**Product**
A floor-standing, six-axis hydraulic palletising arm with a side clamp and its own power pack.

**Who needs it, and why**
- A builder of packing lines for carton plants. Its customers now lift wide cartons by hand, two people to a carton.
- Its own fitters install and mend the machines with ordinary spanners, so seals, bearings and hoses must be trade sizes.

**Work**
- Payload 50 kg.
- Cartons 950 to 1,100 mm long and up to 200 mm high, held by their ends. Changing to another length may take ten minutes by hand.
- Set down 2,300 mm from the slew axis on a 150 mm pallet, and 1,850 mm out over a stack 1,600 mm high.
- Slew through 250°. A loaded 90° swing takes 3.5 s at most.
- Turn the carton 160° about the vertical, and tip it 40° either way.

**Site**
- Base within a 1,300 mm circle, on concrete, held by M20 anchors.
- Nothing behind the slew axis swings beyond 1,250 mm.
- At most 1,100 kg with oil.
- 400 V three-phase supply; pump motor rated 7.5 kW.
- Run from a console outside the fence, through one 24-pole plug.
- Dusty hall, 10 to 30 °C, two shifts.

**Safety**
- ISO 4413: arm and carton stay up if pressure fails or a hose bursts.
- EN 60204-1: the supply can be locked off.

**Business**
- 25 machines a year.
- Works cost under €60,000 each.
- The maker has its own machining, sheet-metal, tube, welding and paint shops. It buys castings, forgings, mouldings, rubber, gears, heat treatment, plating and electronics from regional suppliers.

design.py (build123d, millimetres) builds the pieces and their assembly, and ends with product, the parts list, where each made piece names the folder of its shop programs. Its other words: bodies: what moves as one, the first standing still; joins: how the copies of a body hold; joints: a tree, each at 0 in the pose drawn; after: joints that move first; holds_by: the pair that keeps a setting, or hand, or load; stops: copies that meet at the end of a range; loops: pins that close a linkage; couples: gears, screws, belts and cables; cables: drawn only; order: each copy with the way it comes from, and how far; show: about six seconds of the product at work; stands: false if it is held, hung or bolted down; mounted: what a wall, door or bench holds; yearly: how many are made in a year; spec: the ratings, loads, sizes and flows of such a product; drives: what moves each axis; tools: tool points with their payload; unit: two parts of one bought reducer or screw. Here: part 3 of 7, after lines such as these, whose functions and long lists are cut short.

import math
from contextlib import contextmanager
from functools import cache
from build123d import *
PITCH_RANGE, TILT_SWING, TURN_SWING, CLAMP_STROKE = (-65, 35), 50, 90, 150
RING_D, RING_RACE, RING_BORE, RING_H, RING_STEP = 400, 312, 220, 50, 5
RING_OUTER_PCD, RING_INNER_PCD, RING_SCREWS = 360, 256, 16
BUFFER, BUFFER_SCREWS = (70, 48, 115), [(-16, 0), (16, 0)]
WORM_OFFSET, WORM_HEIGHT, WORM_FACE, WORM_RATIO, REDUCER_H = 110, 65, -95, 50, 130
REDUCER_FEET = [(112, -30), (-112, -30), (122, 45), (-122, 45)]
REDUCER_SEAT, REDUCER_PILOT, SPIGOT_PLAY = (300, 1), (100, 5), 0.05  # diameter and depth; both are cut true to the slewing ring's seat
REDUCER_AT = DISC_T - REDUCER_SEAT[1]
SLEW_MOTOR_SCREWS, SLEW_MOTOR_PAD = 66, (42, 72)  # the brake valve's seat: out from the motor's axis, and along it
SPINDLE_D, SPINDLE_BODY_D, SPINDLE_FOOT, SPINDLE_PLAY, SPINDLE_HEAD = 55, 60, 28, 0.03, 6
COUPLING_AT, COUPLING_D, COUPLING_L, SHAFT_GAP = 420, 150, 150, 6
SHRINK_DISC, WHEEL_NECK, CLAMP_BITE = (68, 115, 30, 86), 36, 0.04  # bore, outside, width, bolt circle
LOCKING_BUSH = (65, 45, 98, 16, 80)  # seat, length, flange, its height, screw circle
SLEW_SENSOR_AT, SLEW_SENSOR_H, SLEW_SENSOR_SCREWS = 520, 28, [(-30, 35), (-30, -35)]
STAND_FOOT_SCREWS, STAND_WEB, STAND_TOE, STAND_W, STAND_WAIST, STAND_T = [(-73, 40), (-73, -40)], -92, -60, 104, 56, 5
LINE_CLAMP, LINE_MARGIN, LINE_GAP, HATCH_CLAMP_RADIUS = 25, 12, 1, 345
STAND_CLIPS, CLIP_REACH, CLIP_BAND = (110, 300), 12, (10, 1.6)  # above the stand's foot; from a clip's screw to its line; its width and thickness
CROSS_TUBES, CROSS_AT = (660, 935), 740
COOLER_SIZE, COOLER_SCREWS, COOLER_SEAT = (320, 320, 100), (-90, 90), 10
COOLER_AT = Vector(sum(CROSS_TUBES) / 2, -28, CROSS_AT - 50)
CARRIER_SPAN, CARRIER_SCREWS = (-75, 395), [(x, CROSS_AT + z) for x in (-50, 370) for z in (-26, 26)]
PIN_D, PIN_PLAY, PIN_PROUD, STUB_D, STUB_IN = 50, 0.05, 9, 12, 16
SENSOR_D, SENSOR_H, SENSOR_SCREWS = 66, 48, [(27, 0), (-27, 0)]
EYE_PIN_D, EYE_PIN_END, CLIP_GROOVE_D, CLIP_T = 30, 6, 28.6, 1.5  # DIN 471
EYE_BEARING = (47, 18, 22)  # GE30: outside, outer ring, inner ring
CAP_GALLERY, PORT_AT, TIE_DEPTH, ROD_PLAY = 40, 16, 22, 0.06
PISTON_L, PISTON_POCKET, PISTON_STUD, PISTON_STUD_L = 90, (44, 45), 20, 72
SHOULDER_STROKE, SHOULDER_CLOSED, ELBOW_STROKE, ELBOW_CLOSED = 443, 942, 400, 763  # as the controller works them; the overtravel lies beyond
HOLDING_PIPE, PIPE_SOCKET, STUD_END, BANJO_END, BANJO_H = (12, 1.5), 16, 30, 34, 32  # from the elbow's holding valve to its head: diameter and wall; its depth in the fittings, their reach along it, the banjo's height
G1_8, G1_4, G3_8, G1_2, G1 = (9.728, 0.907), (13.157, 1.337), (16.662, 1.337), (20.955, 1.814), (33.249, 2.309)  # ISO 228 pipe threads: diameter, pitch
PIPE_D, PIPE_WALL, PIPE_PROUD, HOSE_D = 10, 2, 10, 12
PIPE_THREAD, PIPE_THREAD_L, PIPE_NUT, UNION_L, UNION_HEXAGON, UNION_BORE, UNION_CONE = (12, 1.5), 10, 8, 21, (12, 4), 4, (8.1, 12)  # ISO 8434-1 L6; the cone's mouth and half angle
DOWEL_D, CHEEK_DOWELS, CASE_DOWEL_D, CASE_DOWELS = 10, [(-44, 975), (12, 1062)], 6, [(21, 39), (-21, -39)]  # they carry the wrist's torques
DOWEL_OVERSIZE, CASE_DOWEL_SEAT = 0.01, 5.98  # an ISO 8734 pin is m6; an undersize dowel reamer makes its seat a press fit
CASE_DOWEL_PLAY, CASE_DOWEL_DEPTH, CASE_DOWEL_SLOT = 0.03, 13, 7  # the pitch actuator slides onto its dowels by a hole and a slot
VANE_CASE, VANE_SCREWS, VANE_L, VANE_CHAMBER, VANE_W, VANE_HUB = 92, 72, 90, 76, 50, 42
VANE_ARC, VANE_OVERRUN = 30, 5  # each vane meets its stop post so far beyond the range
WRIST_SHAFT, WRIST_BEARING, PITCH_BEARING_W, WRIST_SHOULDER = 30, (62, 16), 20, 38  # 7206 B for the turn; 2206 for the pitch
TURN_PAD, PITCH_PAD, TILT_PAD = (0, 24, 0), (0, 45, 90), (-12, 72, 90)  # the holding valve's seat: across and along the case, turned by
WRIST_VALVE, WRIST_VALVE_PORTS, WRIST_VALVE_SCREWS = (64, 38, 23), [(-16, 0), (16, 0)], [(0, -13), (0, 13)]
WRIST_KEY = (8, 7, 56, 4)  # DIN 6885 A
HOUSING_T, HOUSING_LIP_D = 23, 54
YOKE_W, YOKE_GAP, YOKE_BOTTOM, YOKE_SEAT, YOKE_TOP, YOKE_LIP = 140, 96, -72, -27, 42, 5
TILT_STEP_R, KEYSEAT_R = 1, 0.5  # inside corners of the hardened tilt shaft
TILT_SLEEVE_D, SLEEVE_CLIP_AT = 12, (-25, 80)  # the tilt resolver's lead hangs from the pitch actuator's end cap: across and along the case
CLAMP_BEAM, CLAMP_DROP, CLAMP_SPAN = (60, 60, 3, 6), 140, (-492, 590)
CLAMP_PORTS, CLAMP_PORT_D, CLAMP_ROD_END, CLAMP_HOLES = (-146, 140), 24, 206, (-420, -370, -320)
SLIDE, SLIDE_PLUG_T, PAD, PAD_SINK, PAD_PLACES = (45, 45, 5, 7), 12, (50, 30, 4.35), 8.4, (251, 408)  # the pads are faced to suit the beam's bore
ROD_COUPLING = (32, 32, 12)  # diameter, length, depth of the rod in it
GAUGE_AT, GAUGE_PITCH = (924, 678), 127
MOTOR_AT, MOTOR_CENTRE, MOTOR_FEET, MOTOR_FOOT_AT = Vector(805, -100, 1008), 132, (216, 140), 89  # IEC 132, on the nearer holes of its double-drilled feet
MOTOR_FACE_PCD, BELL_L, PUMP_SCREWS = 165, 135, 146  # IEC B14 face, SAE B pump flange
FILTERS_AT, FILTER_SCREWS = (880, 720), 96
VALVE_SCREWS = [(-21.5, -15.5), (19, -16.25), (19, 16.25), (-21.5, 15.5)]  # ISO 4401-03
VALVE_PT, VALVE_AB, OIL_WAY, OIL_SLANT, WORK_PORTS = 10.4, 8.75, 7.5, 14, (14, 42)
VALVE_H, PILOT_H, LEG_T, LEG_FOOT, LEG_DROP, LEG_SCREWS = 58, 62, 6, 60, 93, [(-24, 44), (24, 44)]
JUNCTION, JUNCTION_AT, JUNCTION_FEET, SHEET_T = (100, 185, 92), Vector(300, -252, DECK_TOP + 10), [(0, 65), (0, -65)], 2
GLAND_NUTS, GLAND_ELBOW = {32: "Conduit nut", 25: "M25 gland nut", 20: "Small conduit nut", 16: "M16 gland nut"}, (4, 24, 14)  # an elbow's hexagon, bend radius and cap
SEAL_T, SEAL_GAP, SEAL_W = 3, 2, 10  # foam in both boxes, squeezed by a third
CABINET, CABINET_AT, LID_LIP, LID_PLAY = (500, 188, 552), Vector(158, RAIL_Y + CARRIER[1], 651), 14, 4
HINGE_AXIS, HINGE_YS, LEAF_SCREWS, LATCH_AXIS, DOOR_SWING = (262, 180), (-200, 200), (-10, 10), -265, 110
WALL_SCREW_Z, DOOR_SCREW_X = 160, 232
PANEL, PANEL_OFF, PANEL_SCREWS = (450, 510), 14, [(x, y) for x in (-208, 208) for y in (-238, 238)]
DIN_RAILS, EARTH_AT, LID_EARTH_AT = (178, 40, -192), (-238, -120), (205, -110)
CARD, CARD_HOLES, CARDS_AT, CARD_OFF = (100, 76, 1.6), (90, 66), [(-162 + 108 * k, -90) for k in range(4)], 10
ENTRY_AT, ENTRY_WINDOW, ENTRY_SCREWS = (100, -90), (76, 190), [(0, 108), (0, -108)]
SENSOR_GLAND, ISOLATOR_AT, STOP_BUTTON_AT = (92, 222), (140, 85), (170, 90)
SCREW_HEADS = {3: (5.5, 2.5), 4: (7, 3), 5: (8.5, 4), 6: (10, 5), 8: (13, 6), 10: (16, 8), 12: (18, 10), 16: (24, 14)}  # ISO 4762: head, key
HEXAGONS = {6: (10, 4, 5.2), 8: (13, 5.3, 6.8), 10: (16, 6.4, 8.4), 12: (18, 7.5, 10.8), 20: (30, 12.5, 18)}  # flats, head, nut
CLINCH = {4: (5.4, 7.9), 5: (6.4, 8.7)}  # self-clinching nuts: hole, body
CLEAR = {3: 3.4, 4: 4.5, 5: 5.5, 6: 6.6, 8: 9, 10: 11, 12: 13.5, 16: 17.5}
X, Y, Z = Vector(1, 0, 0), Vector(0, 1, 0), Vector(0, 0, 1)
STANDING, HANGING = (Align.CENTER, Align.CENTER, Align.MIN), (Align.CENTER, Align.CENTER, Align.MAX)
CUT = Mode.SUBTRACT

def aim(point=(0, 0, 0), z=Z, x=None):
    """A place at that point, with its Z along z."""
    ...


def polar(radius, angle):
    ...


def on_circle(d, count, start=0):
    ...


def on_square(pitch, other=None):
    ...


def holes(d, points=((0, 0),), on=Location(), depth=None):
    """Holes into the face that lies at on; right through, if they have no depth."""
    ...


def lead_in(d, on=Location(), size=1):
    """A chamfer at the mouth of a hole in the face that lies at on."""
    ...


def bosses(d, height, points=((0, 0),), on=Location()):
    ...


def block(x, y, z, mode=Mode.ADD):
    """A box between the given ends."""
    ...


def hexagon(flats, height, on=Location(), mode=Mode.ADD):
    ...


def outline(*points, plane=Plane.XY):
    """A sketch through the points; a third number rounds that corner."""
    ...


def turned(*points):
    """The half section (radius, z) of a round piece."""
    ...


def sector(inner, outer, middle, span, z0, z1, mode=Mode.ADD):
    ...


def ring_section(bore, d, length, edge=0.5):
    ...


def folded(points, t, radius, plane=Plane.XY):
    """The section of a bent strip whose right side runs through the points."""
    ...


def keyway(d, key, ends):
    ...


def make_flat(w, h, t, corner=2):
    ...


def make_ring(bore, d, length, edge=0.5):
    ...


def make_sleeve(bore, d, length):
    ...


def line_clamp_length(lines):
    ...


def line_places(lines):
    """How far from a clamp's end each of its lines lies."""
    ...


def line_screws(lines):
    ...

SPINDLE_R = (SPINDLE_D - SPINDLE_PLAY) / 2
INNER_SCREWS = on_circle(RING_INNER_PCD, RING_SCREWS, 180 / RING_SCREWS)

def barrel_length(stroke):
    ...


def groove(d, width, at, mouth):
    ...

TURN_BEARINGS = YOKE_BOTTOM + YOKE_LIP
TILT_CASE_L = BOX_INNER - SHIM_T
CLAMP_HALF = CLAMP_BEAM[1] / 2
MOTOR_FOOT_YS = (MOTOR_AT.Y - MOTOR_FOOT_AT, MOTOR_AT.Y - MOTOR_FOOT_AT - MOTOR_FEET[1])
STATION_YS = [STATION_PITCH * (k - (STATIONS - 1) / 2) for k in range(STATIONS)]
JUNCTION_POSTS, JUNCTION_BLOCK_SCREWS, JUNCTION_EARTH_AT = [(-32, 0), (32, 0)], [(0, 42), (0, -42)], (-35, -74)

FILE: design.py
@cache
def make_junction_hood():
    """A flat lid on two screws; no cable passes it."""
    with BuildPart() as hood:
        add(make_flat(*JUNCTION[:2], SHEET_T))
        holes(CLEAR[4], JUNCTION_POSTS)
    return hood.part


@cache
def make_junction_seal():
    """One loop of strip, bonded under the hood where the walls meet it."""
    with BuildPart() as seal:
        add(make_flat(*JUNCTION[:2], SEAL_T))
        Box(JUNCTION[0] - 4 * SEAL_T, JUNCTION[1] - 4 * SEAL_T, SEAL_T, align=STANDING, mode=CUT)
    return seal.part


CABINET_FRONT, CABINET_REAR = aim((CABINET[0] / 2, 0, 0), X, Z), aim((-CABINET[0] / 2, 0, 0), -X, Z)
DOOR_FACE = CABINET[1] + SEAL_GAP + SHEET_T
LEAF_YS = [y + dy for y in HINGE_YS for dy in LEAF_SCREWS]


def operator_hole(place):
    """IEC 60947-5-1, with its key slot."""
    holes(22.3, on=place, depth=4)
    with Locations(place * Pos(0, 6.5)):
        Box(3.2, 13, 4, align=HANGING, mode=CUT)


@cache
def make_cabinet_shell():
    """Back and both sides; z runs from the back to the door, y upward."""
    with BuildPart() as shell:
        w, deep, h = CABINET
        extrude(folded([(-w / 2, deep), (-w / 2, 0), (w / 2, 0), (w / 2, deep)], SHEET_T, SHEET_T, Plane.XZ), h / 2, both=True)
        holes(CLEAR[8], [(CABINET_AT.X - x, z - CABINET_AT.Z) for x, z in CARRIER_SCREWS])
        holes(7.1, PANEL_SCREWS)
        holes(CLEAR[6], [EARTH_AT])
        holes(CLINCH[5][0], [(y, WALL_SCREW_Z) for y in LEAF_YS], aim(z=X))
        operator_hole(CABINET_REAR * Pos(*ISOLATOR_AT))
        holes(20.5, [(SENSOR_GLAND[0], -SENSOR_GLAND[1])], CABINET_FRONT, 4)
        holes(CLINCH[5][0], ENTRY_SCREWS, CABINET_REAR * Pos(*ENTRY_AT), 4)
        block((-w / 2, 4 - w / 2), (ENTRY_AT[1] - ENTRY_WINDOW[1] / 2, ENTRY_AT[1] + ENTRY_WINDOW[1] / 2), (ENTRY_AT[0] - ENTRY_WINDOW[0] / 2, ENTRY_AT[0] + ENTRY_WINDOW[0] / 2), CUT)
    return shell.part


@cache
def make_cabinet_end():
    with BuildPart() as end:
        half, deep = CABINET[0] / 2 - SHEET_T, CABINET[1]
        extrude(outline((-half, SHEET_T, SHEET_T), (half, SHEET_T, SHEET_T), (half, deep), (-half, deep)), SHEET_T)
    return end.part


DOOR_HALF = [size / 2 + LID_PLAY + SHEET_T for size in CABINET[::2]]
DOOR_FLAT = [half - 2 * SHEET_T for half in DOOR_HALF]


@cache
def make_cabinet_lid():
    """The door: its four lips overlap the box."""
    with BuildPart() as lid:
        for half, across, plane in zip(DOOR_HALF, DOOR_FLAT[::-1], (Plane.XZ, Plane.YZ)):
            extrude(folded([(half, DOOR_FACE - LID_LIP), (half, DOOR_FACE), (-half, DOOR_FACE), (-half, DOOR_FACE - LID_LIP)], SHEET_T, SHEET_T, plane), across, both=True)
        holes(CLINCH[5][0], [(DOOR_SCREW_X, y) for y in LEAF_YS])
        holes(CLEAR[6], [LID_EARTH_AT])
        operator_hole(Pos(*STOP_BUTTON_AT, DOOR_FACE))
    return lid.part


@cache
def make_door_gasket():
    with BuildPart() as gasket:
        with BuildSketch():
            RectangleRounded(*[2 * half for half in DOOR_FLAT], 1)
            RectangleRounded(*[2 * (half - SEAL_W) for half in DOOR_FLAT], 2, mode=CUT)
        extrude(amount=SEAL_T)
    return gasket.part


TRANSFORMER_AT, TRANSFORMER_SCREWS = (-160, 30), on_square(90, 68)
TRANSFORMER_CORE, TRANSFORMER_COIL, TRANSFORMER_FOOT = (120, 41, 100), (78, 88, 60), 3  # DIN 41302 EI 120
DIN_SPANS = [(-200, 200), (-85, 190), (-200, 200)]
PANEL_NUTS = [(x, y) for y, span in zip(DIN_RAILS, DIN_SPANS) for x in span] + [(TRANSFORMER_AT[0] + x, TRANSFORMER_AT[1] + y) for x, y in TRANSFORMER_SCREWS]
CARD_POSTS = [(x + dx, y + dy) for x, y in CARDS_AT for dx, dy in on_square(*CARD_HOLES)]


@cache
def make_gear_panel():
    with BuildPart() as panel:
        add(make_flat(*PANEL, SHEET_T, 6))
        holes(CLEAR[5], PANEL_SCREWS)
        holes(CLINCH[4][0], PANEL_NUTS)
        holes(4.2, CARD_POSTS)
    return panel.part


@cache
def make_valve_card():
    """Drives the four coils of two valves."""
    with BuildPart() as card:
        Box(*CARD, align=STANDING)
        holes(3.2, on_square(*CARD_HOLES))
    return card.part


# ---------------------------------------------------------------- bought: standard parts

def shank(d, length):
    revolve(turned((0, 0), (d / 2, 0), (d / 2, 0.6 - length), (d / 2 - 0.6, -length), (0, -length)))


@cache
def make_cap_screw(d, length):
    with BuildPart() as screw:
        head, key = SCREW_HEADS[d]
        revolve(turned((0, 0), (head / 2, 0), (head / 2, 0.9 * d), (head / 2 - 0.09 * d, d), (0, d)))
        hexagon(key, 0.55 * d, Pos(0, 0, 0.45 * d), CUT)
        shank(d, length)
    return screw.part


@cache
def make_hex_bolt(d, length):
    with BuildPart() as bolt:
        hexagon(*HEXAGONS[d][:2])
        shank(d, length)
    return bolt.part


@cache
def make_flat_screw(d, length):
    with BuildPart() as screw:
        revolve(turned((0, 0), (1.12 * d, 0), (d / 2, -0.62 * d), (d / 2, -length), (0, -length)))
        hexagon(0.625 * d, 0.44 * d, Pos(0, 0, -0.44 * d), CUT)
    return screw.part


@cache
def make_stud(d, length):
    with BuildPart() as stud:
        shank(d, length)
    return stud.part


@cache
def make_nut(d, height=None):
    with BuildPart() as nut:
        hexagon(HEXAGONS[d][0], height or HEXAGONS[d][2])
        holes(d)
    return nut.part


@cache
def make_lock_nut():
    with BuildPart() as nut:
        add(make_nut(PISTON_STUD))
        revolve(turned((10, 18), (14.1, 18), (12, 24), (10, 24)))
    return nut.part


@cache
def make_spring_pin(d, length):
    with BuildPart() as pin:  # 0.3 over size when free: drawn nearly as fitted, and its coils as one wall
        r, bore = (d + 0.08) / 2, 0.27 * d
        revolve(turned((bore, 0), (0.47 * d, 0), (r, 0.2 * d), (r, length - 0.2 * d), (0.47 * d, length), (bore, length)))
    return pin.part


@cache
def make_dowel_pin(d, length):
    with BuildPart() as pin:
        bosses(d + DOWEL_OVERSIZE, length)
        chamfer(pin.edges().filter_by(GeomType.CIRCLE), 0.1 * d)
    return pin.part


@cache
def make_key(key):
    with BuildPart() as bar:
        with BuildSketch():
            SlotOverall(key[2], key[0])
        extrude(amount=key[1])
        chamfer(bar.faces().filter_by(Plane.XY).edges(), KEYSEAT_R)
    return bar.part

@cache
def make_circlip():
    with BuildPart() as clip:
        with BuildSketch():
            with Locations((-1, 0)):
                Circle(CLIP_GROOVE_D / 2 + 2.6)
            with Locations((16.5, 4.5), (16.5, -4.5)):
                Circle(3.2)
                Circle(1, mode=CUT)
            Circle(CLIP_GROOVE_D / 2, mode=CUT)
            Rectangle(30, 3, align=(Align.MIN, Align.CENTER), mode=CUT)
        extrude(amount=CLIP_T)
    return clip.part


@cache
def make_o_ring(bore, cord):
    with BuildPart() as ring:
        Torus((bore + cord) / 2, cord / 2)
    return ring.part


@cache
def make_lip_seal(bore, d, width):
    with BuildPart() as seal:
        r, big = bore / 2, d / 2
        revolve(turned((r, 0), (r + 0.3 * (big - r), 0), (r + 0.5 * (big - r), 0.5 * width), (big - 0.3 * (big - r), 0), (big, 0), (big, width), (r + 0.4, width)))
    return seal.part


@cache
def make_clinch_nut(d):
    with BuildPart() as nut:
        bosses(CLINCH[d][1], 2)
        bosses(CLINCH[d][0], 0.9, on=aim(z=-Z))
        holes(d)
    return nut.part


@cache
def make_pillar(length):
    with BuildPart() as pillar:
        hexagon(7, length)
        shank(4, 6)
        holes(4, on=Pos(0, 0, length), depth=10)
    return pillar.part


@cache
def make_eye_bearing(outer):
    """Spherical plain bearing GE30."""
    with BuildPart() as ring:
        if outer:
            Cylinder(EYE_BEARING[0] / 2, EYE_BEARING[1])
            Sphere(20.4, mode=CUT)
        else:
            Cylinder(EYE_BEARING[0] / 2, EYE_BEARING[2])
            Sphere(20.35, mode=Mode.INTERSECT)
            holes(EYE_PIN_D)
    return ring.part


def bearing_ring(bore, d, race, ends, ball, middle):
    """One ring of a ball bearing; the row of balls is drawn as a bead on the inner ring."""
    with BuildPart() as ring:
        add(Pos(0, 0, ends[0]) * make_ring(bore, d, ends[1] - ends[0]))
        with Locations((0, 0, middle)):
            Torus(race / 2, ball / 2 + 0.1 * (d > race), mode=CUT if d > race else Mode.ADD)
    return ring.part


@cache
def make_wrist_bearing(outer, width):
    return bearing_ring(*((50, WRIST_BEARING[0]) if outer else (WRIST_SHAFT, 42)), 46, (0, width), 9.5, width / 2)


@cache
def make_slewing_ring(outer):
    with BuildPart() as ring:
        if outer:
            add(bearing_ring(RING_RACE + 2, RING_D, RING_RACE, (0, RING_H - RING_STEP), 20, RING_H / 2))
            screws = on_circle(RING_OUTER_PCD, RING_SCREWS, 180 / RING_SCREWS)
            holes(CLEAR[16], screws)
            holes(26, screws, Pos(0, 0, RING_H - RING_STEP), 17)
        else:
            add(bearing_ring(RING_BORE, RING_RACE - 2, RING_RACE, (RING_STEP, RING_H), 20, RING_H / 2))
            holes(16, INNER_SCREWS)
    return ring.part


# ---------------------------------------------------------------- bought: slew drive

WORM_LINE = aim((WORM_FACE, WORM_OFFSET, WORM_HEIGHT), -X)
SLEW_VALVE_SEAT = aim((0, -SLEW_MOTOR_PAD[0], SLEW_MOTOR_PAD[1]), -Y, Z)


@cache
def make_reducer_housing():
    with BuildPart() as housing:
        bosses(216, REDUCER_H)
        fillet(housing.edges().sort_by(Axis.Z)[-1], 8)
        bosses(REDUCER_PILOT[0] - SPIGOT_PLAY, REDUCER_PILOT[1], on=aim(z=-Z))
        chamfer(housing.edges().sort_by(Axis.Z)[0], 1)
        block((WORM_FACE, 85), (60, WORM_OFFSET + 42), (4, WORM_HEIGHT + 42))
        for x, y in REDUCER_FEET:
            block((0, x), (y - 15, y + 15), (0, 20))
        bosses(30, 20, REDUCER_FEET)
        holes(24, REDUCER_FEET, Pos(0, 0, REDUCER_H), REDUCER_H - 20)
        holes(CLEAR[12], REDUCER_FEET)
        holes(80.2)
        holes(190, on=Pos(0, 0, WORM_HEIGHT + 24), depth=48)
        holes(37, on=WORM_LINE, depth=165)
        holes(50, on=WORM_LINE, depth=6)
        holes(8, on_square(SLEW_MOTOR_SCREWS), WORM_LINE, 18)
        holes(8, STAND_FOOT_SCREWS, Pos(0, 0, REDUCER_H), 16)
    return housing.part


def shrink_disc(on):
    """Two cones that eight bolts draw together round a hollow shaft, drawn tightened; the bolts' heads stand toward +Z."""
    _, d, width, circle = SHRINK_DISC
    add(on * make_ring(SPINDLE_D - SPINDLE_PLAY - CLAMP_BITE, d, width, 2))
    for point in on_circle(circle, 8):
        hexagon(13, 5.3, on * Pos(*point, width))


@cache
def make_worm_wheel():
    with BuildPart() as wheel:
        rim, neck, top, floor = WORM_OFFSET - 18.5, SHRINK_DISC[0] / 2, REDUCER_H + WHEEL_NECK, SPINDLE_FOOT - REDUCER_AT
        revolve(turned((20, 4), (40, 4), (40, WORM_HEIGHT - 23.8), (rim, WORM_HEIGHT - 23.8), (rim, WORM_HEIGHT + 23.8), (40, WORM_HEIGHT + 23.8), (40, REDUCER_H + 2), (neck, REDUCER_H + 2),
                       (neck, top), (SPINDLE_D / 2 + 1, top), (SPINDLE_D / 2, top - 1), (SPINDLE_D / 2, floor), (20, floor)))
        shrink_disc(Pos(0, 0, top - SHRINK_DISC[2] - 2))
    return wheel.part


@cache
def make_worm():
    with BuildPart() as worm:
        bosses(36, 158, on=aim((0, 0, -6.5), -Z))
        holes(20, depth=42)
        keyway(20, (6, 6, 28, 3.5), (-42, 0))
    return worm.part


@cache
def make_slew_motor():
    with BuildPart() as motor:
        add(make_flat(84, 84, 14, 8))
        bosses(76, 112)
        bosses(49.9, 5, on=aim(z=-Z))
        block((-19, 19), (-SLEW_MOTOR_PAD[0], 0), (38, 106))
        holes(CLEAR[8], on_square(SLEW_MOTOR_SCREWS))
        holes(20.2, on=Pos(0, 0, 60), depth=70)
        holes(56, on=Pos(0, 0, 100), depth=40)
        holes(5, WRIST_VALVE_SCREWS, SLEW_VALVE_SEAT, 8.5)
        holes(6, WRIST_VALVE_PORTS, SLEW_VALVE_SEAT, 8.5)
    return motor.part


@cache
def make_slew_motor_rotor():
    with BuildPart() as rotor:
        bosses(20, 102, on=Pos(0, 0, -41.5))
        bosses(55, 39.6, on=Pos(0, 0, 60.2))
        block((0, 12.5), (-3, 3), (-38, -10))
    return rotor.part


@cache
def make_slew_coupling():
    """A sprung pack of friction plates, and two disc packs with a spacer, between two shrink-disc hubs, drawn as one."""
    with BuildPart() as coupling:
        half, neck, big = COUPLING_L / 2, SHRINK_DISC[0] / 2, COUPLING_D / 2
        revolve(turned((0, -half), (neck, -half), (neck, -40), (60, -40), (60, -30), (big, -30), (big, -4), (50, -4), (50, 0), (big - 5, 0), (big - 5, 8),
                       (44, 8), (44, 26), (big - 5, 26), (big - 5, 34), (44, 34), (44, 40), (neck, 40), (neck, half), (0, half)))
        holes(SPINDLE_D)
        for hand in (1, -1):
            shrink_disc(aim(Z * hand * (half - SHRINK_DISC[2] - 2), Z * hand))
            lead_in(SPINDLE_D, aim(Z * hand * half, Z * hand))
    return coupling.part


@cache
def make_locking_bush():
    """Drawn tightened; its flange lies on z = 0."""
    with BuildPart() as bush:
        seat, length, flange, height, circle = LOCKING_BUSH
        r, big = SPINDLE_R - CLAMP_BITE / 2, (seat + CLAMP_BITE) / 2
        revolve(turned((r, -length), (big - 1, -length), (big, 1 - length), (big, 0), (flange / 2, 0), (flange / 2, height), (r + 1, height), (r, height - 1)))
        for point in on_circle(circle, 8):
            hexagon(13, 5.3, Pos(*point, height))
    return bush.part


@cache
def make_slew_resolver():
    with BuildPart() as case:
        revolve(ring_section(68.4, 108, SLEW_SENSOR_H))
        holes(84, on=Pos(0, 0, SLEW_SENSOR_H - 5), depth=SLEW_SENSOR_H - 10)
        holes(CLEAR[5], SLEW_SENSOR_SCREWS)
    return case.part


@cache
def make_slew_resolver_rotor():
    with BuildPart() as rotor:
        r = SPINDLE_D / 2
        revolve(turned((r, 1), (34, 1), (34, 5.3), (41.5, 5.3), (41.5, SLEW_SENSOR_H - 5.3), (34, SLEW_SENSOR_H - 5.3), (34, SLEW_SENSOR_H + 10), (r, SLEW_SENSOR_H + 10)))
    return rotor.part


RESOLVER_GLAND, RESOLVER_FOOT, RESOLVER_LIFT = 14, 1, 12


@cache
def make_resolver():
    """Rides on its own bearings; a spring plate keeps it from turning, and follows the shaft's play."""
    with BuildPart() as case:
        r = SENSOR_D / 2
        revolve(turned((0, SENSOR_H + RESOLVER_GLAND), (8, SENSOR_H + RESOLVER_GLAND), (8, SENSOR_H), (r - 1, SENSOR_H), (r, SENSOR_H - 1), (r, RESOLVER_LIFT),
                       (10.2, RESOLVER_LIFT), (10.2, 17), (18, 17), (18, 40), (0, 40)))
        holes(10.5, on=Pos(0, 0, SENSOR_H + RESOLVER_GLAND), depth=12)
        holes(8, SENSOR_SCREWS)
        add(make_sleeve(42, SENSOR_D, RESOLVER_FOOT))
        for hand in (1, -1):
            block((-7, 7), (hand * (r - 3), hand * (r - 2)), (0, RESOLVER_LIFT))
        holes(CLEAR[4], SENSOR_SCREWS)
    return case.part


@cache
def make_resolver_rotor():
    """Its clamp ring lies open under the case, where a key reaches the screw."""
    with BuildPart() as rotor:
        revolve(turned((STUB_D / 2 + 0.5, 2), (13, 2), (13, 11), (10, 11), (10, 17.3), (17.5, 17.3), (17.5, 39.7), (0, 39.7), (0, STUB_IN + 2), (STUB_D / 2, STUB_IN + 2), (STUB_D / 2, 2.5)))
        screw = aim((*polar(12, 45), 6.5), (*polar(1, 45), 0))
        bosses(5.5, 4, on=screw)
        hexagon(2.5, 2, screw * Pos(0, 0, 2), CUT)
    return rotor.part


@cache
def make_buffer():
    with BuildPart() as buffer:
        add(make_flat(*BUFFER, 6))
        fillet(buffer.edges().group_by(Axis.Z)[-1], 4)
        holes(CLEAR[8], BUFFER_SCREWS)
        holes(15, BUFFER_SCREWS, Pos(0, 0, BUFFER[2]), BUFFER[2] - 4)
    return buffer.part


@cache
def make_small_box(w, length, h, screws, clear, seat=4):
    """A sealed box, screwed down through wells."""
    with BuildPart() as box:
        add(make_flat(w, length, h, 4))
        holes(clear, screws)
        holes(2 * clear, screws, Pos(0, 0, h), h - seat)
    return box.part


# ---------------------------------------------------------------- bought: wrist actuators

def valve_pad(across, along, turn):
    return aim((-VANE_CASE / 2, across, along), -X) * Rot(0, 0, turn)


@cache
def make_twin_valve(bore):
    """Two counterbalance cartridges in a block that seals on the actuator's face with O-rings."""
    with BuildPart() as valve:
        add(make_flat(*WRIST_VALVE))
        for way in (X, -X):
            hexagon(14, 5, aim(way * WRIST_VALVE[0] / 2 + Z * WRIST_VALVE[2] / 2, way))
        holes(bore, WRIST_VALVE_PORTS)
        holes(G1_4[0], WRIST_VALVE_PORTS, Pos(0, 0, WRIST_VALVE[2]), 12)
        holes(CLEAR[5], WRIST_VALVE_SCREWS)
    return valve.part


def make_vane_case(length, posts, travel, pad, tapped=False):
    """A ring body between two end caps, with its stop posts."""
    with BuildPart() as case:
        add(make_flat(VANE_CASE, VANE_CASE, length, 8))
        low, high = (length - VANE_W) / 2, (length + VANE_W) / 2
        for angle in posts:
            sector(VANE_HUB / 2 - 1, VANE_CHAMBER / 2, angle + 180 / len(posts), travel + 2 * VANE_OVERRUN + VANE_ARC, low, high, CUT)
        holes(VANE_HUB + 0.2)
        if tapped:
            holes(8, on_square(VANE_SCREWS), Pos(0, 0, length), 16)
            holes(8, on_square(VANE_SCREWS), aim(z=-Z), 16)
        else:
            holes(CLEAR[8], on_square(VANE_SCREWS))
            holes(4, SENSOR_SCREWS, Pos(0, 0, length), 10)
        holes(5, WRIST_VALVE_SCREWS, valve_pad(*pad), 8.5)
        holes(4, WRIST_VALVE_PORTS, valve_pad(*pad), 8.5)
    return case.part


def make_vane_rotor(length, vanes):
    with BuildPart() as rotor:
        bosses(VANE_HUB, length)
        for angle in vanes:
            sector(VANE_HUB / 2 - 1, VANE_CHAMBER / 2 - 0.1, angle, VANE_ARC, (length - VANE_W) / 2 + 0.3, (length + VANE_W) / 2 - 0.3)
        holes(WRIST_SHAFT)
        keyway(WRIST_SHAFT, WRIST_KEY, (0, length))
    return rotor.part


SLEEVE_CLIP_SEAT = aim((-VANE_CASE / 2, *SLEEVE_CLIP_AT), -X, Z)


@cache
def make_pitch_actuator():
    with BuildPart() as case:
        add(make_vane_case(VANE_L, (0, 180), PITCH_RANGE[1] - PITCH_RANGE[0], PITCH_PAD))
        holes(4, on=SLEEVE_CLIP_SEAT, depth=8)
        d, (hole, slot) = CASE_DOWEL_D + DOWEL_OVERSIZE + CASE_DOWEL_PLAY, CASE_DOWELS
        with BuildSketch():
            with Locations(hole):
                Circle(d / 2)
            with Locations(slot):
                SlotOverall(CASE_DOWEL_SLOT, d, rotation=math.degrees(math.atan2(slot[1], slot[0])))
        extrude(amount=CASE_DOWEL_DEPTH, mode=CUT)
        chamfer(case.edges(Select.LAST).group_by(Axis.Z)[0], 0.5)
    return case.part


@cache
def make_pitch_rotor():
    return make_vane_rotor(VANE_L, [angle - sum(PITCH_RANGE) / 2 for angle in (90, 270)])


@cache
def make_turn_actuator():
    """Its spigot clamps the outer rings of the turn bearings."""
    with BuildPart() as case:
        add(make_vane_case(VANE_L, (180,), 2 * TURN_SWING, TURN_PAD))
        add(aim(z=-Z) * make_sleeve(HOUSING_LIP_D, WRIST_BEARING[0] - 0.1, YOKE_SEAT - TURN_BEARINGS - 2 * WRIST_BEARING[1]))
    return case.part


@cache
def make_turn_rotor():
    return make_vane_rotor(VANE_L, (90,))


@cache
def make_tilt_actuator():
    return make_vane_case(TILT_CASE_L, (0, 180), 2 * TILT_SWING, TILT_PAD, tapped=True)


@cache
def make_tilt_rotor():
    return make_vane_rotor(TILT_CASE_L, (0, 180))


CLAMP_BLOCK = (CLAMP_BEAM[2] - CLAMP_HALF, 22)


@cache
def make_clamp_cylinder():
    with BuildPart() as cylinder:
        bosses(38, CLAMP_PORTS[1] - CLAMP_PORTS[0], on=aim(X * CLAMP_PORTS[0], X))
        for x in CLAMP_PORTS:
            block((x - 20, x + 20), (-22, 22), CLAMP_BLOCK)
        holes(32, on=aim(X * (CLAMP_PORTS[1] - 20), X), depth=CLAMP_STROKE + 50)
        holes(16.1, on=aim(X * (CLAMP_PORTS[1] + 20), X), depth=42)
        holes(G1_4[0], [(x, 0) for x in CLAMP_PORTS], Pos(0, 0, CLAMP_BLOCK[1]), 12)
        holes(8, [(x, 0) for x in CLAMP_PORTS], aim(Z * CLAMP_BLOCK[0], -Z), 14)
    return cylinder.part


COUPLING_MOUTH = CLAMP_ROD_END - ROD_COUPLING[1]
CLAMP_ROD_TIP, CLAMP_ROD_THREAD = COUPLING_MOUTH + ROD_COUPLING[2], 22


@cache
def make_clamp_rod():
    with BuildPart() as rod:
        back, neck = CLAMP_PORTS[1] - 20 - CLAMP_STROKE - 50, CLAMP_ROD_TIP - CLAMP_ROD_THREAD
        revolve(turned((0, back), (15.95, back), (15.95, back + 50), (8, back + 50), (8, neck), (6, neck), (6, CLAMP_ROD_TIP), (0, CLAMP_ROD_TIP)).rotate(Axis.Y, 90), Axis.X)
    return rod.part


@cache
def make_rod_coupling(case):
    """The stud's head floats 1 mm every way across the case, so the pads and not the rod carry the jaw."""
    with BuildPart() as half:
        d, length, deep = ROD_COUPLING
        if case:
            hexagon(22, deep + 2)
            bosses(d, 12, on=Pos(0, 0, deep + 2))
            holes(12, on=aim(z=-Z), depth=deep + 2)
            holes(26, on=Pos(0, 0, deep + 10), depth=6)
            holes(14, on=Pos(0, 0, deep + 14), depth=4)
        else:
            bosses(24, 5.9, on=Pos(0, 0, deep + 4.05))
            bosses(12, length + SLIDE_PLUG_T - deep - 8, on=Pos(0, 0, deep + 9))
            hexagon(19, 5, Pos(0, 0, length - 5))
    return half.part


# ---------------------------------------------------------------- bought: hydraulics

def hose_tail(hose, start, length, on=Location()):
    """A swivel nut and a crimped ferrule."""
    hexagon(hose + 4, 12, on * Pos(0, 0, start))
    bosses(hose + 3.5, length - start, on=on * Pos(0, 0, start))
    holes(hose + 0.2, on=on * Pos(0, 0, length), depth=20)


HOSE_END_L, MAIN_END_L, SUCTION_END_L, ELBOW_RISE, PIPE_END_L = 48, 58, 72, 23, 52
LARGE_HOSE_D, MAIN_HOSE_D, SUCTION_HOSE_D = 16, 18, 36  # DN10, DN12 and DN25


@cache
def make_hose_end(thread, flats, hose, length, bore):
    with BuildPart() as end:
        shank(thread[0], 11)
        hexagon(flats, 9)
        hose_tail(hose, 9, length)
        holes(bore)
    return end.part


ELBOW_OUTLET = aim((0, 0, ELBOW_RISE), X)


@cache
def make_elbow_end(thread, flats, hose, bore):
    with BuildPart() as end:
        half = hose / 2 + 2
        shank(thread[0], 11)
        hexagon(flats, 9)
        block((-half, 9), (-half, half), (9, ELBOW_RISE + half + 2))
        hose_tail(hose, 9, HOSE_END_L, ELBOW_OUTLET)
        holes(bore, on=Pos(0, 0, ELBOW_RISE + bore / 2 + 1), depth=50)
        holes(bore - 1, on=ELBOW_OUTLET * Pos(0, 0, 30), depth=30)
    return end.part


@cache
def make_banjo_end():
    """Tightened by the hexagon on its top."""
    with BuildPart() as end:
        shank(G1_4[0], 11)
        bosses(20, ELBOW_RISE + 10)
        hexagon(17, 7, Pos(0, 0, ELBOW_RISE + 10))
        bosses(12, 12, on=ELBOW_OUTLET)
        hose_tail(HOSE_D, 11, HOSE_END_L, ELBOW_OUTLET)
        holes(6, on=Pos(0, 0, ELBOW_RISE + 4), depth=50)
        holes(5, on=ELBOW_OUTLET * Pos(0, 0, 30), depth=30)
    return end.part


def union_cone(length):
    """The sealing cone below z = 0."""
    mouth, slope = UNION_CONE[0] / 2, math.tan(math.radians(UNION_CONE[1]))
    return turned((0, 0), (mouth, 0), (mouth - length * slope, -length), (0, -length))


@cache
def make_pipe_union():
    """Butt-welded to the pipe; a second spanner holds its hexagon."""
    with BuildPart() as union:
        flats, height = UNION_HEXAGON
        bosses(PIPE_D, UNION_L)
        hexagon(flats, height, Pos(0, 0, UNION_L - PIPE_THREAD_L - height))
        bosses(PIPE_THREAD[0], PIPE_THREAD_L, on=Pos(0, 0, UNION_L - PIPE_THREAD_L))
        revolve(Pos(0, 0, UNION_L) * union_cone(5), mode=CUT)
        holes(UNION_BORE)
    return union.part


@cache
def make_pipe_end():
    """A swivel nut draws the nipple's cone, with its O-ring, into the union."""
    with BuildPart() as end:
        hexagon(14, 15)
        bosses(11, 4, on=Pos(0, 0, 15))
        bosses(HOSE_D + 3.5, PIPE_END_L - 19, on=Pos(0, 0, 19))
        holes(HOSE_D + 0.2, on=Pos(0, 0, PIPE_END_L), depth=20)
        holes(PIPE_THREAD[0], on=aim(z=-Z), depth=PIPE_NUT)
        revolve(Pos(0, 0, PIPE_NUT) * union_cone(4))
        holes(UNION_BORE)
    return end.part


@cache
def make_plug(thread, flats, length):
    with BuildPart() as plug:
        shank(thread[0], length)
        hexagon(flats, 0.45 * flats)
    return plug.part


@cache
def make_grease_nipple():
    with BuildPart() as nipple:
        shank(6, 5.5)
        hexagon(7, 3)
        revolve(turned((0, 3), (2.6, 3), (2.2, 6), (3.25, 7.5), (3.25, 8.5), (2, 10), (0, 10)))
    return nipple.part


THROTTLE_H, REDUCING_L, REGULATOR_L = 21, 44, 36


@cache
def make_inline_valve(length, bore, adjuster=False):
    with BuildPart() as valve:
        shank(G1_4[0], 11)
        hexagon(22 if adjuster else 19, length)
        if adjuster:
            bosses(14, 30, on=aim((0, 0, length / 2 - 4), Y))
        holes(G1_4[0], on=Pos(0, 0, length), depth=12)
        holes(bore)
    return valve.part


HOLDING_INLETS, HOLDING_OUTLET = [aim((-16, y, 21), -X) for y in (-15, 15)], aim((44, 0, 21), X)


@cache
def make_holding_valve(twin):
    """On a banjo bolt. The twin has two inlets, and an outlet to the cylinder's other end; the single valve has its one inlet there."""
    with BuildPart() as valve:
        half = 29 if twin else 18
        block((-16, 44), (-half, half), (4, 36))
        bosses(23, 4)
        shank(G3_8[0], 11)
        hexagon(22, 9, Pos(0, 0, 36))
        hexagon(17, 12, Pos(28, 0, 36))
        holes(9, on=Pos(0, 0, 24), depth=40)
        for port in (*HOLDING_INLETS[:2 * twin], HOLDING_OUTLET):
            holes(G3_8[0], on=port, depth=12)
        holes(9, on=HOLDING_OUTLET, depth=30 if twin else 44)
    return valve.part


HOLDING_PIPE_L = barrel_length(ELBOW_STROKE) + 2 * PORT_AT - HOLDING_OUTLET.position.X - STUD_END - BANJO_END + 2 * PIPE_SOCKET
BANJO_MOUTH = aim((0, 0, HOLDING_OUTLET.position.Z), X)  # level with the valve's outlet, so that the pipe is straight


@cache
def make_holding_pipe():
    return make_sleeve(HOLDING_PIPE[0] - 2 * HOLDING_PIPE[1], HOLDING_PIPE[0], HOLDING_PIPE_L)


@cache
def make_holding_pipe_stud():
    """Drawn with its nut, tightened: the cutting ring bites into the pipe."""
    with BuildPart() as stud:
        shank(G3_8[0], 11)
        hexagon(22, 9)
        bosses(17, STUD_END - 26, on=Pos(0, 0, 9))
        hexagon(22, 17, Pos(0, 0, STUD_END - 17))
        holes(HOLDING_PIPE[0] - CLAMP_BITE, on=Pos(0, 0, STUD_END), depth=PIPE_SOCKET)
        holes(9)
    return stud.part


@cache
def make_holding_pipe_banjo():
    """Drawn with its nut; it slides onto the pipe before its hollow bolt goes in."""
    with BuildPart() as banjo:
        bosses(26, BANJO_H)
        bosses(17, BANJO_END - 17, on=BANJO_MOUTH)
        hexagon(22, 17, BANJO_MOUTH * Pos(0, 0, BANJO_END - 17))
        holes(G3_8[0] + 0.4)
        holes(HOLDING_PIPE[0] - CLAMP_BITE, on=BANJO_MOUTH * Pos(0, 0, BANJO_END), depth=PIPE_SOCKET)
        holes(9, on=BANJO_MOUTH * Pos(0, 0, BANJO_END), depth=BANJO_END)
    return banjo.part


@cache
def make_holding_pipe_bolt():
    with BuildPart() as bolt:
        middle = HOLDING_OUTLET.position.Z - BANJO_H
        shank(G3_8[0], BANJO_H + 11)
        hexagon(22, 8)
        revolve(groove(14, 12, middle - 6, G3_8[0] + 1), mode=CUT)
        holes(8, on=Pos(0, 0, middle + 4), depth=50)
        holes(7, on=aim((0, 0, middle), X))
    return bolt.part


@cache
def make_valve_body():
    with BuildPart() as valve:
        add(make_flat(64, 46, VALVE_H, 3))
        for way in (X, -X):
            bosses(40, 44, on=aim(way * 32 + Z * 30, way))
            hexagon(22, 9, aim(way * 76 + Z * 30, way))
        holes(12, on=aim((30, 0, 22), X), depth=60)
        holes(OIL_WAY, [(0, VALVE_PT), (0, -VALVE_PT), (VALVE_AB, 0), (-VALVE_AB, 0)], aim(z=-Z), 22)
        holes(CLEAR[5], VALVE_SCREWS)
        holes(9.5, VALVE_SCREWS, Pos(0, 0, VALVE_H), VALVE_H - 22)
    return valve.part


@cache
def make_valve_pilot():
    with BuildPart() as pilot:
        with Locations((0, 0, VALVE_H)):
            Box(116, 46, PILOT_H, align=STANDING)
        fillet(pilot.edges().filter_by(Axis.Y), 9)
        holes(9.5, VALVE_SCREWS)
        holes(5, on=Pos(0, 0, VALVE_H + PILOT_H), depth=12)
    return pilot.part


TROUGH = (62, 440, 32)
TROUGH_SCREWS = ((0, STATION_YS[0]), (0, STATION_YS[-1]))


@cache
def make_valve_trough():
    """Has a raised lid over its terminals."""
    with BuildPart() as trough:
        add(make_small_box(*TROUGH, TROUGH_SCREWS, CLEAR[5]))
        add(Pos(0, 0, TROUGH[2]) * make_flat(50, 116, 12, 4))
    return trough.part


def make_instrument(thread, flats, d, h, stem=0):
    with BuildPart() as instrument:
        shank(thread[0], 11)
        hexagon(flats, 8)
        revolve(turned((0, 8), (d / 2, 8), (d / 2, h - 3), (d / 2 - 3, h), (0, h)))
        if stem:
            bosses(0.75 * thread[0], stem, on=aim(z=-Z))
    return instrument.part


SWITCH_L = 50


@cache
def make_pressure_switch():
    with BuildPart() as switch:
        shank(G1_2[0], 11)
        hexagon(24, 16)
        add(Pos(0, 0, 16) * make_flat(46, 56, SWITCH_L - 16, 4))
    return switch.part


@cache
def make_level_switch():
    return make_instrument(G1_4, 19, 20, 20, 200)


@cache
def make_thermostat():
    return make_instrument(G1_4, 19, 18, 16, 300)


@cache
def make_breather():
    return make_instrument(G1, 41, 58, 46)


TANK_FITTING_H = 18


@cache
def make_tank_fitting(port, flats, reach=0):
    """Screws into a G1 socket and takes a hose end; a strainer or diffuser reaches on into the oil."""
    with BuildPart() as fitting:
        shank(G1[0], 20)
        hexagon(flats, TANK_FITTING_H)
        if reach:
            bosses(28, reach, on=aim(z=-Z))
            holes(12, [(0, z) for z in range(-50, -reach, -25)], aim(z=X))
        holes(port[0], on=Pos(0, 0, TANK_FITTING_H), depth=14)
        holes(min(port[0] - 3, 24), on=Pos(0, 0, TANK_FITTING_H), depth=TANK_FITTING_H + (reach - 4 if reach else 20))
    return fitting.part


FILTER_TOP, FILTER_BOTTOM = aim((0, 34, 44), Y), aim((0, -176, 44), -Y)


@cache
def make_filter():
    """Stands on its bracket; y is upward."""
    with BuildPart() as filter_:
        add(make_flat(FILTER_SCREWS + 24, 44, 8, 6))
        block((-38, 38), (-34, 34), (6, 82))
        bosses(70, 142, on=aim((0, -34, 44), -Y))
        holes(58, on=aim((0, -10, 44), Y), depth=148)
        holes(CLEAR[8], [(x * FILTER_SCREWS / 2, 0) for x in (-1, 1)])
        for port in (FILTER_TOP, FILTER_BOTTOM):
            holes(G1_2[0], on=port, depth=14)
            holes(12, on=port, depth=50)
    return filter_.part


COOLER_EARS = [(x - COOLER_AT.X, y) for x in CROSS_TUBES for y in COOLER_SCREWS]
COOLER_IN, COOLER_OUT = (aim((-80, y, -COOLER_SIZE[2]), -Z) for y in (142, -142))


@cache
def make_oil_cooler():
    """Hangs under the cross tubes, draws air between them and blows it downward."""
    with BuildPart() as cooler:
        Box(*COOLER_SIZE, align=HANGING)
        holes(240, depth=50)
        with GridLocations(12, 0, 15, 1):
            Box(7, 156, COOLER_SIZE[2], align=HANGING, mode=CUT)
        bosses(90, 45, on=Pos(0, 0, -50))
        holes(CLEAR[6], COOLER_EARS)
        holes(14, COOLER_EARS, Pos(0, 0, -COOLER_SEAT), COOLER_SIZE[2])
        for port in (COOLER_IN, COOLER_OUT):
            holes(G1_2[0], on=port, depth=14)
    return cooler.part


@cache
def make_gauge_bolt():
    """Hollow: it leads the oil into the gauge."""
    with BuildPart() as bolt:
        add(make_hex_bolt(10, 30))
        holes(5, on=Pos(0, 0, -4), depth=30)
        holes(4, on=aim((0, 0, -7), Y))
    return bolt.part


@cache
def make_level_gauge():
    with BuildPart() as gauge:
        add(make_flat(32, GAUGE_PITCH + 32, 14, 8))
        block((-7, 7), (-48, 48), (11, 14), CUT)
        holes(CLEAR[10], [(0, k * GAUGE_PITCH / 2) for k in (-1, 1)])
    return gauge.part


# ---------------------------------------------------------------- bought: motor and pump; z along the shaft from the motor's face, y upward

MOTOR_BACK, COWL_STEP, COWL_BACK = -278, -298, -346
MOTOR_FACE_SCREWS = on_circle(MOTOR_FACE_PCD, 4, 45)


@cache
def make_pump_motor():
    with BuildPart() as motor:
        with BuildSketch(Plane.XY.offset(-246)):
            Circle(122)
            with GridLocations(0, 17, 1, 13):
                Rectangle(300, 6)
            with GridLocations(17, 0, 9, 1):
                Rectangle(6, 150, align=(Align.CENTER, Align.MIN))
            Circle(144, mode=Mode.INTERSECT)
        extrude(amount=208)
        revolve(turned((0, 3.5), (65, 3.5), (65, 0), (100, 0), (100, -12), (124, -22), (128, -38), (120, -38), (120, -246), (131, -246), (131, -262), (141, -262), (141, MOTOR_BACK), (0, MOTOR_BACK)))
        for hand in (1, -1):
            block((hand * 70, hand * (MOTOR_FEET[0] / 2 + 24)), (-MOTOR_CENTRE, 15 - MOTOR_CENTRE), (-MOTOR_FOOT_AT + 20, -MOTOR_FOOT_AT - MOTOR_FEET[1] - 14))
            block((hand * 70, hand * 88), (-MOTOR_CENTRE, -80), (-50, -250))
        block((-196, -110), (-60, 50), (-215, -105))
        bosses(30, 30, on=aim((0, 118, -150), Y))
        with Locations(aim((0, 166, -150), (0.7, 0, -0.7))):
            Torus(22, 6)
        block((-200, 200), (-MOTOR_CENTRE, -170), (-60, -261.9), CUT)
        feet = [(hand * MOTOR_FEET[0] / 2, y - MOTOR_AT.Y) for hand in (1, -1) for y in MOTOR_FOOT_YS]
        holes(12, feet, aim((0, -MOTOR_CENTRE, 0), -Y), 15)
        for x, z in feet:
            block((x - math.copysign(12, x), 1.4 * x), (15 - MOTOR_CENTRE, 52 - MOTOR_CENTRE), (z - 12, z + 12), CUT)
        holes(10, MOTOR_FACE_SCREWS, depth=16)
        holes(38.2)
        holes(132, on=Pos(0, 0, -60), depth=170)
    return motor.part


@cache
def make_motor_cowl():
    """Its skirt steps down to the shell, a bead runs round its grille, and its four screws lie in pockets in the shoulder."""
    screws = on_circle(248, 4, 45)
    with BuildPart() as hollow:
        revolve(turned((0, COWL_BACK + 2), (100, COWL_BACK + 2, 18), (141, COWL_BACK + 14, 12), (141, MOTOR_BACK + 9), (0, MOTOR_BACK + 9)))
        revolve(turned((0, COWL_STEP + 2), (147, COWL_STEP + 2, 1), (147, MOTOR_BACK), (0, MOTOR_BACK)))
        holes(29, screws, Pos(0, 0, COWL_BACK + 26), 30)
    with BuildPart() as cowl:
        revolve(turned((0, MOTOR_BACK + 8), (149, MOTOR_BACK + 8), (149, COWL_STEP, 3), (143, COWL_STEP, 2), (143, COWL_BACK + 12, 14), (100, COWL_BACK, 20), (0, COWL_BACK)))
        add(hollow.part, mode=CUT)
        holes(25, screws, Pos(0, 0, COWL_BACK + 24), 30)
        for point in screws:
            hexagon(13, 7, Pos(*point, COWL_BACK + 18))
        revolve(turned((88, COWL_BACK + 1), (88, COWL_BACK - 2, 1), (95, COWL_BACK - 2, 1), (95, COWL_BACK + 1)))
        holes(9, [p for k in range(1, 6) for p in on_circle(31 * k, 6 * k)])
    return cowl.part


@cache
def make_motor_rotor():
    with BuildPart() as rotor:
        bosses(38, 402, on=Pos(0, 0, -322))
        bosses(130, 169, on=Pos(0, 0, -229.5))
        bosses(220, 3, on=Pos(0, 0, -290))
        with PolarLocations(70, 8), Locations((0, 0, -305)):
            Box(80, 3, 30)
        block((0, 22), (-5, 5), (8, 78))
    return rotor.part


@cache
def make_bell_housing():
    with BuildPart() as bell:
        bosses(200, 12)
        bosses(138, BELL_L)
        with BuildSketch(Plane.XY.offset(BELL_L - 20)):
            SlotOverall(PUMP_SCREWS + 30, 60)
        extrude(amount=20)
        holes(130, on=aim(z=-Z), depth=4)
        holes(120, on=aim(z=-Z), depth=BELL_L - 12)
        holes(101.6)
        holes(CLEAR[10], MOTOR_FACE_SCREWS)
        holes(12, [(x * PUMP_SCREWS / 2, 0) for x in (-1, 1)], Pos(0, 0, BELL_L), 20)
    return bell.part


PUMP_COUPLING = (25, 120)


@cache
def make_pump_coupling():
    with BuildPart() as coupling:
        start, end = PUMP_COUPLING
        revolve(turned((19, start), (33, start), (33, 60), (40, 60), (40, 102), (28, 102), (28, end), (11.1, end), (11.1, 80), (19, 80)))
        keyway(38, (10, 8, 70, 5), (start, 80))
        keyway(22.2, (6, 6, 30, 3.5), (80, end))
        holes(8, on=aim((0, 33, 42), Y), depth=16)
    return coupling.part


PUMP_DRAIN = aim((0, 66, BELL_L + 37), Y, X)  # the highest port, so that the case stays full
PUMP_OUTLET, PUMP_INLET = aim((-66, 0, BELL_L + 135), -X), aim((0, -90, BELL_L + 115), -Y)


@cache
def make_pump():
    with BuildPart() as pump:
        with BuildSketch(Plane.XY.offset(BELL_L)):
            SlotOverall(PUMP_SCREWS + 30, 60)
            Circle(62)
        extrude(amount=14)
        bosses(101.5, 9, on=aim(Z * BELL_L, -Z))
        bosses(116, 100, on=Pos(0, 0, BELL_L))
        add(Pos(0, 0, BELL_L + 90) * make_flat(132, 132, 80, 30))
        block((-22, 22), (50, 88), (BELL_L + 60, BELL_L + 150))
        bosses(28, 16, on=PUMP_DRAIN * Pos(0, 0, -16))
        bosses(48, 40, on=PUMP_INLET * Pos(0, 0, -40))
        holes(CLEAR[12], [(x * PUMP_SCREWS / 2, 0) for x in (-1, 1)], Pos(0, 0, BELL_L + 14), 14)
        holes(22.4, on=Pos(0, 0, BELL_L + 60), depth=80)
        holes(84, on=Pos(0, 0, BELL_L + 115), depth=70)
        holes(G1[0], on=PUMP_INLET, depth=14)
        holes(26, on=PUMP_INLET, depth=60)
        holes(G1_2[0], on=PUMP_OUTLET, depth=14)
        holes(G3_8[0], on=PUMP_DRAIN, depth=12)
    return pump.part


@cache
def make_pump_rotor():
    with BuildPart() as rotor:
        bosses(22.2, BELL_L - 34, on=Pos(0, 0, 84))
        bosses(83, 69, on=Pos(0, 0, BELL_L + 45.5))
        holes(15, on_circle(58, 9), Pos(0, 0, BELL_L + 115), 50)
        block((0, 13.6), (-3, 3), (86, 118))
    return rotor.part


# ---------------------------------------------------------------- bought: control gear

DIN_H = 7.5


@cache
def make_din_rail(row):
    with BuildPart() as rail:
        start, end = DIN_SPANS[row]
        hat = [(13.5, 0), (13.5, DIN_H - 1), (17.5, DIN_H - 1), (17.5, DIN_H), (12.5, DIN_H), (12.5, 1)]
        extrude(outline(*hat, *[(-y, z) for y, z in hat[::-1]], plane=Plane.YZ.offset(start - 10)), end - start + 20)
        holes(CLEAR[4], [(start, 0), (end, 0)])
    return rail.part

@cache
def make_din_device(w, h, deep, poles):
    """A housing with a terminal shoulder above and below, and a foot that clips over the rail."""
    with BuildPart() as device:
        half = [(13.8, DIN_H - 1), (13.8, DIN_H - 3), (h / 2, DIN_H - 3), (h / 2, 0.6 * deep), (0.28 * h, 0.6 * deep), (0.28 * h, deep)]
        half = [(17.5, DIN_H), (17.5, DIN_H - 1), *half]
        extrude(outline(*half, *[(-y, z) for y, z in half[::-1]], plane=Plane.YZ), w / 2, both=True)
        holes(6, [((k + 0.5) * w / poles - w / 2, y * 0.39 * h) for k in range(poles) for y in (-1, 1)], Pos(0, 0, 0.6 * deep), 6)
    return device.part


@cache
def make_transformer():
    with BuildPart() as transformer:
        add(make_flat(TRANSFORMER_CORE[0], TRANSFORMER_COIL[1], TRANSFORMER_FOOT))
        with Locations((0, 0, TRANSFORMER_FOOT + TRANSFORMER_CORE[2] / 2)):
            Box(*TRANSFORMER_CORE)
            Box(*TRANSFORMER_COIL)
        holes(CLEAR[4], TRANSFORMER_SCREWS)
    return transformer.part


@cache
def make_panel_control(head, rise, behind):
    """A 22 mm operator: its head stands on z = 0."""
    with BuildPart() as control:
        revolve(turned((0, -behind), (11, -behind), (11, 0), (15, 0), (15, 0.5 * rise), (head / 2, 0.5 * rise), (head / 2, 0.8 * rise), (head / 4, rise), (0, rise)))
        block((-1.5, 1.5), (0, 12.7), (0.2 - SHEET_T, 0))
    return control.part


@cache
def make_contact_block(w, deep):
    with BuildPart() as contacts:
        add(make_flat(w, w, deep, 4))
        holes(22, on=aim(z=-Z), depth=19)
    return contacts.part


@cache
def make_door_hinge(moving):
    """Its pin lies along Y. One leaf is screwed to the box's wall, the other reaches round onto the door's face."""
    with BuildPart() as leaf:
        wall, face = CABINET[0] / 2 - HINGE_AXIS[0], DOOR_FACE - HINGE_AXIS[1]
        if moving:
            bosses(11, 19.6, on=aim(Y * -9.8, Y))
            block((-5, 3), (-9.8, 9.8), (0, face))
            block((DOOR_SCREW_X - HINGE_AXIS[0] - 8, 3), (-20, 20), (face, face + 4))
            holes(5.1, on=aim(z=Y))
            holes(CLEAR[5], [(DOOR_SCREW_X - HINGE_AXIS[0], y) for y in LEAF_SCREWS])
        else:
            block((wall, wall + 4), (-20, 20), (WALL_SCREW_Z - HINGE_AXIS[1] - 8, -6))
            for y in (-20, 10):
                bosses(11, 10, on=aim(Y * y, Y))
                block((wall + 2, 3), (y, y + 10), (-10, -3))
            bosses(5, 40, on=aim(Y * -20, Y))
            holes(CLEAR[5], [(y, WALL_SCREW_Z - HINGE_AXIS[1]) for y in LEAF_SCREWS], aim(z=X))
    return leaf.part


@cache
def make_door_latch(moving):
    """Turns about Z, and its finger swings over the door's face, which lies on z = 0."""
    with BuildPart() as latch:
        wall, screws = -CABINET[0] / 2 - LATCH_AXIS, WALL_SCREW_Z - DOOR_FACE
        if moving:
            bosses(7, 26, on=aim(z=-Z))
            extrude(outline((-6, 2), (-2, 0), (2, 0), (6, 2), (6, 5), (-6, 5), plane=Plane.YZ.offset(-6)), 32, dir=X)  # its ramps draw the door onto the gasket
            block((-6, 18), (-2, 2), (5, 18))
        else:
            block((wall - 4, wall), (-20, 20), (screws - 10, -LID_LIP - 2))
            block((-6, wall), (-5, 5), (screws - 10, -LID_LIP - 2))
            holes(7.1, depth=26.1)
            holes(CLEAR[5], [(y, screws) for y in LEAF_SCREWS], aim(z=X))
    return latch.part


@cache
def make_cable_gland(d, bore):
    with BuildPart() as gland:
        shank(d, 12)
        hexagon(d + 4, 6)
        revolve(turned((0, 6), (d / 2 + 1, 6), (d / 2 + 1, 20), (max(d / 2 - 3, bore / 2 + 0.5), 26), (0, 26)))
        holes(bore)
    return gland.part


@cache
def make_conduit_nut(d):
    with BuildPart() as nut:
        hexagon(d + 4, 4)
        holes(d)
    return nut.part


ELBOW_MOUTH = aim((GLAND_ELBOW[1] + GLAND_ELBOW[2], 0, GLAND_ELBOW[0] + GLAND_ELBOW[1]), X)


@cache
def make_elbow_gland(d, bore):
    with BuildPart() as gland:
        nut, bend, cap = GLAND_ELBOW
        shank(d, 12)
        hexagon(d + 4, nut)
        bosses(d + 2, cap, on=ELBOW_MOUTH * Pos(0, 0, -cap))
        holes(bore, on=Pos(0, 0, nut), depth=nut + 12)
        holes(bore, on=ELBOW_MOUTH, depth=cap)
        with BuildSketch(Plane.XY.offset(nut)) as wall:
            Circle(d / 2 - 1)
            Circle(bore / 2, mode=CUT)
        revolve(wall.sketch, Axis((bend, 0, nut), Y), 90)
    return gland.part


@cache
def make_line_clamp(lines):
    """Two halves with rubber inserts, which their screws draw onto the lines, drawn as one."""
    with BuildPart() as clamp:
        block((0, line_clamp_length(lines)), (-LINE_CLAMP / 2, LINE_CLAMP / 2), (0, LINE_CLAMP))
        for d, x in zip(lines, line_places(lines)):
            holes(d, on=aim((x, 0, LINE_CLAMP / 2), Y))
        holes(CLEAR[5], line_screws(lines))
    return clamp.part


def clipped(d):
    """Where a line of that diameter passes through its clip."""
    return aim((CLIP_REACH, 0, d / 2 + CLIP_BAND[1]), Y)
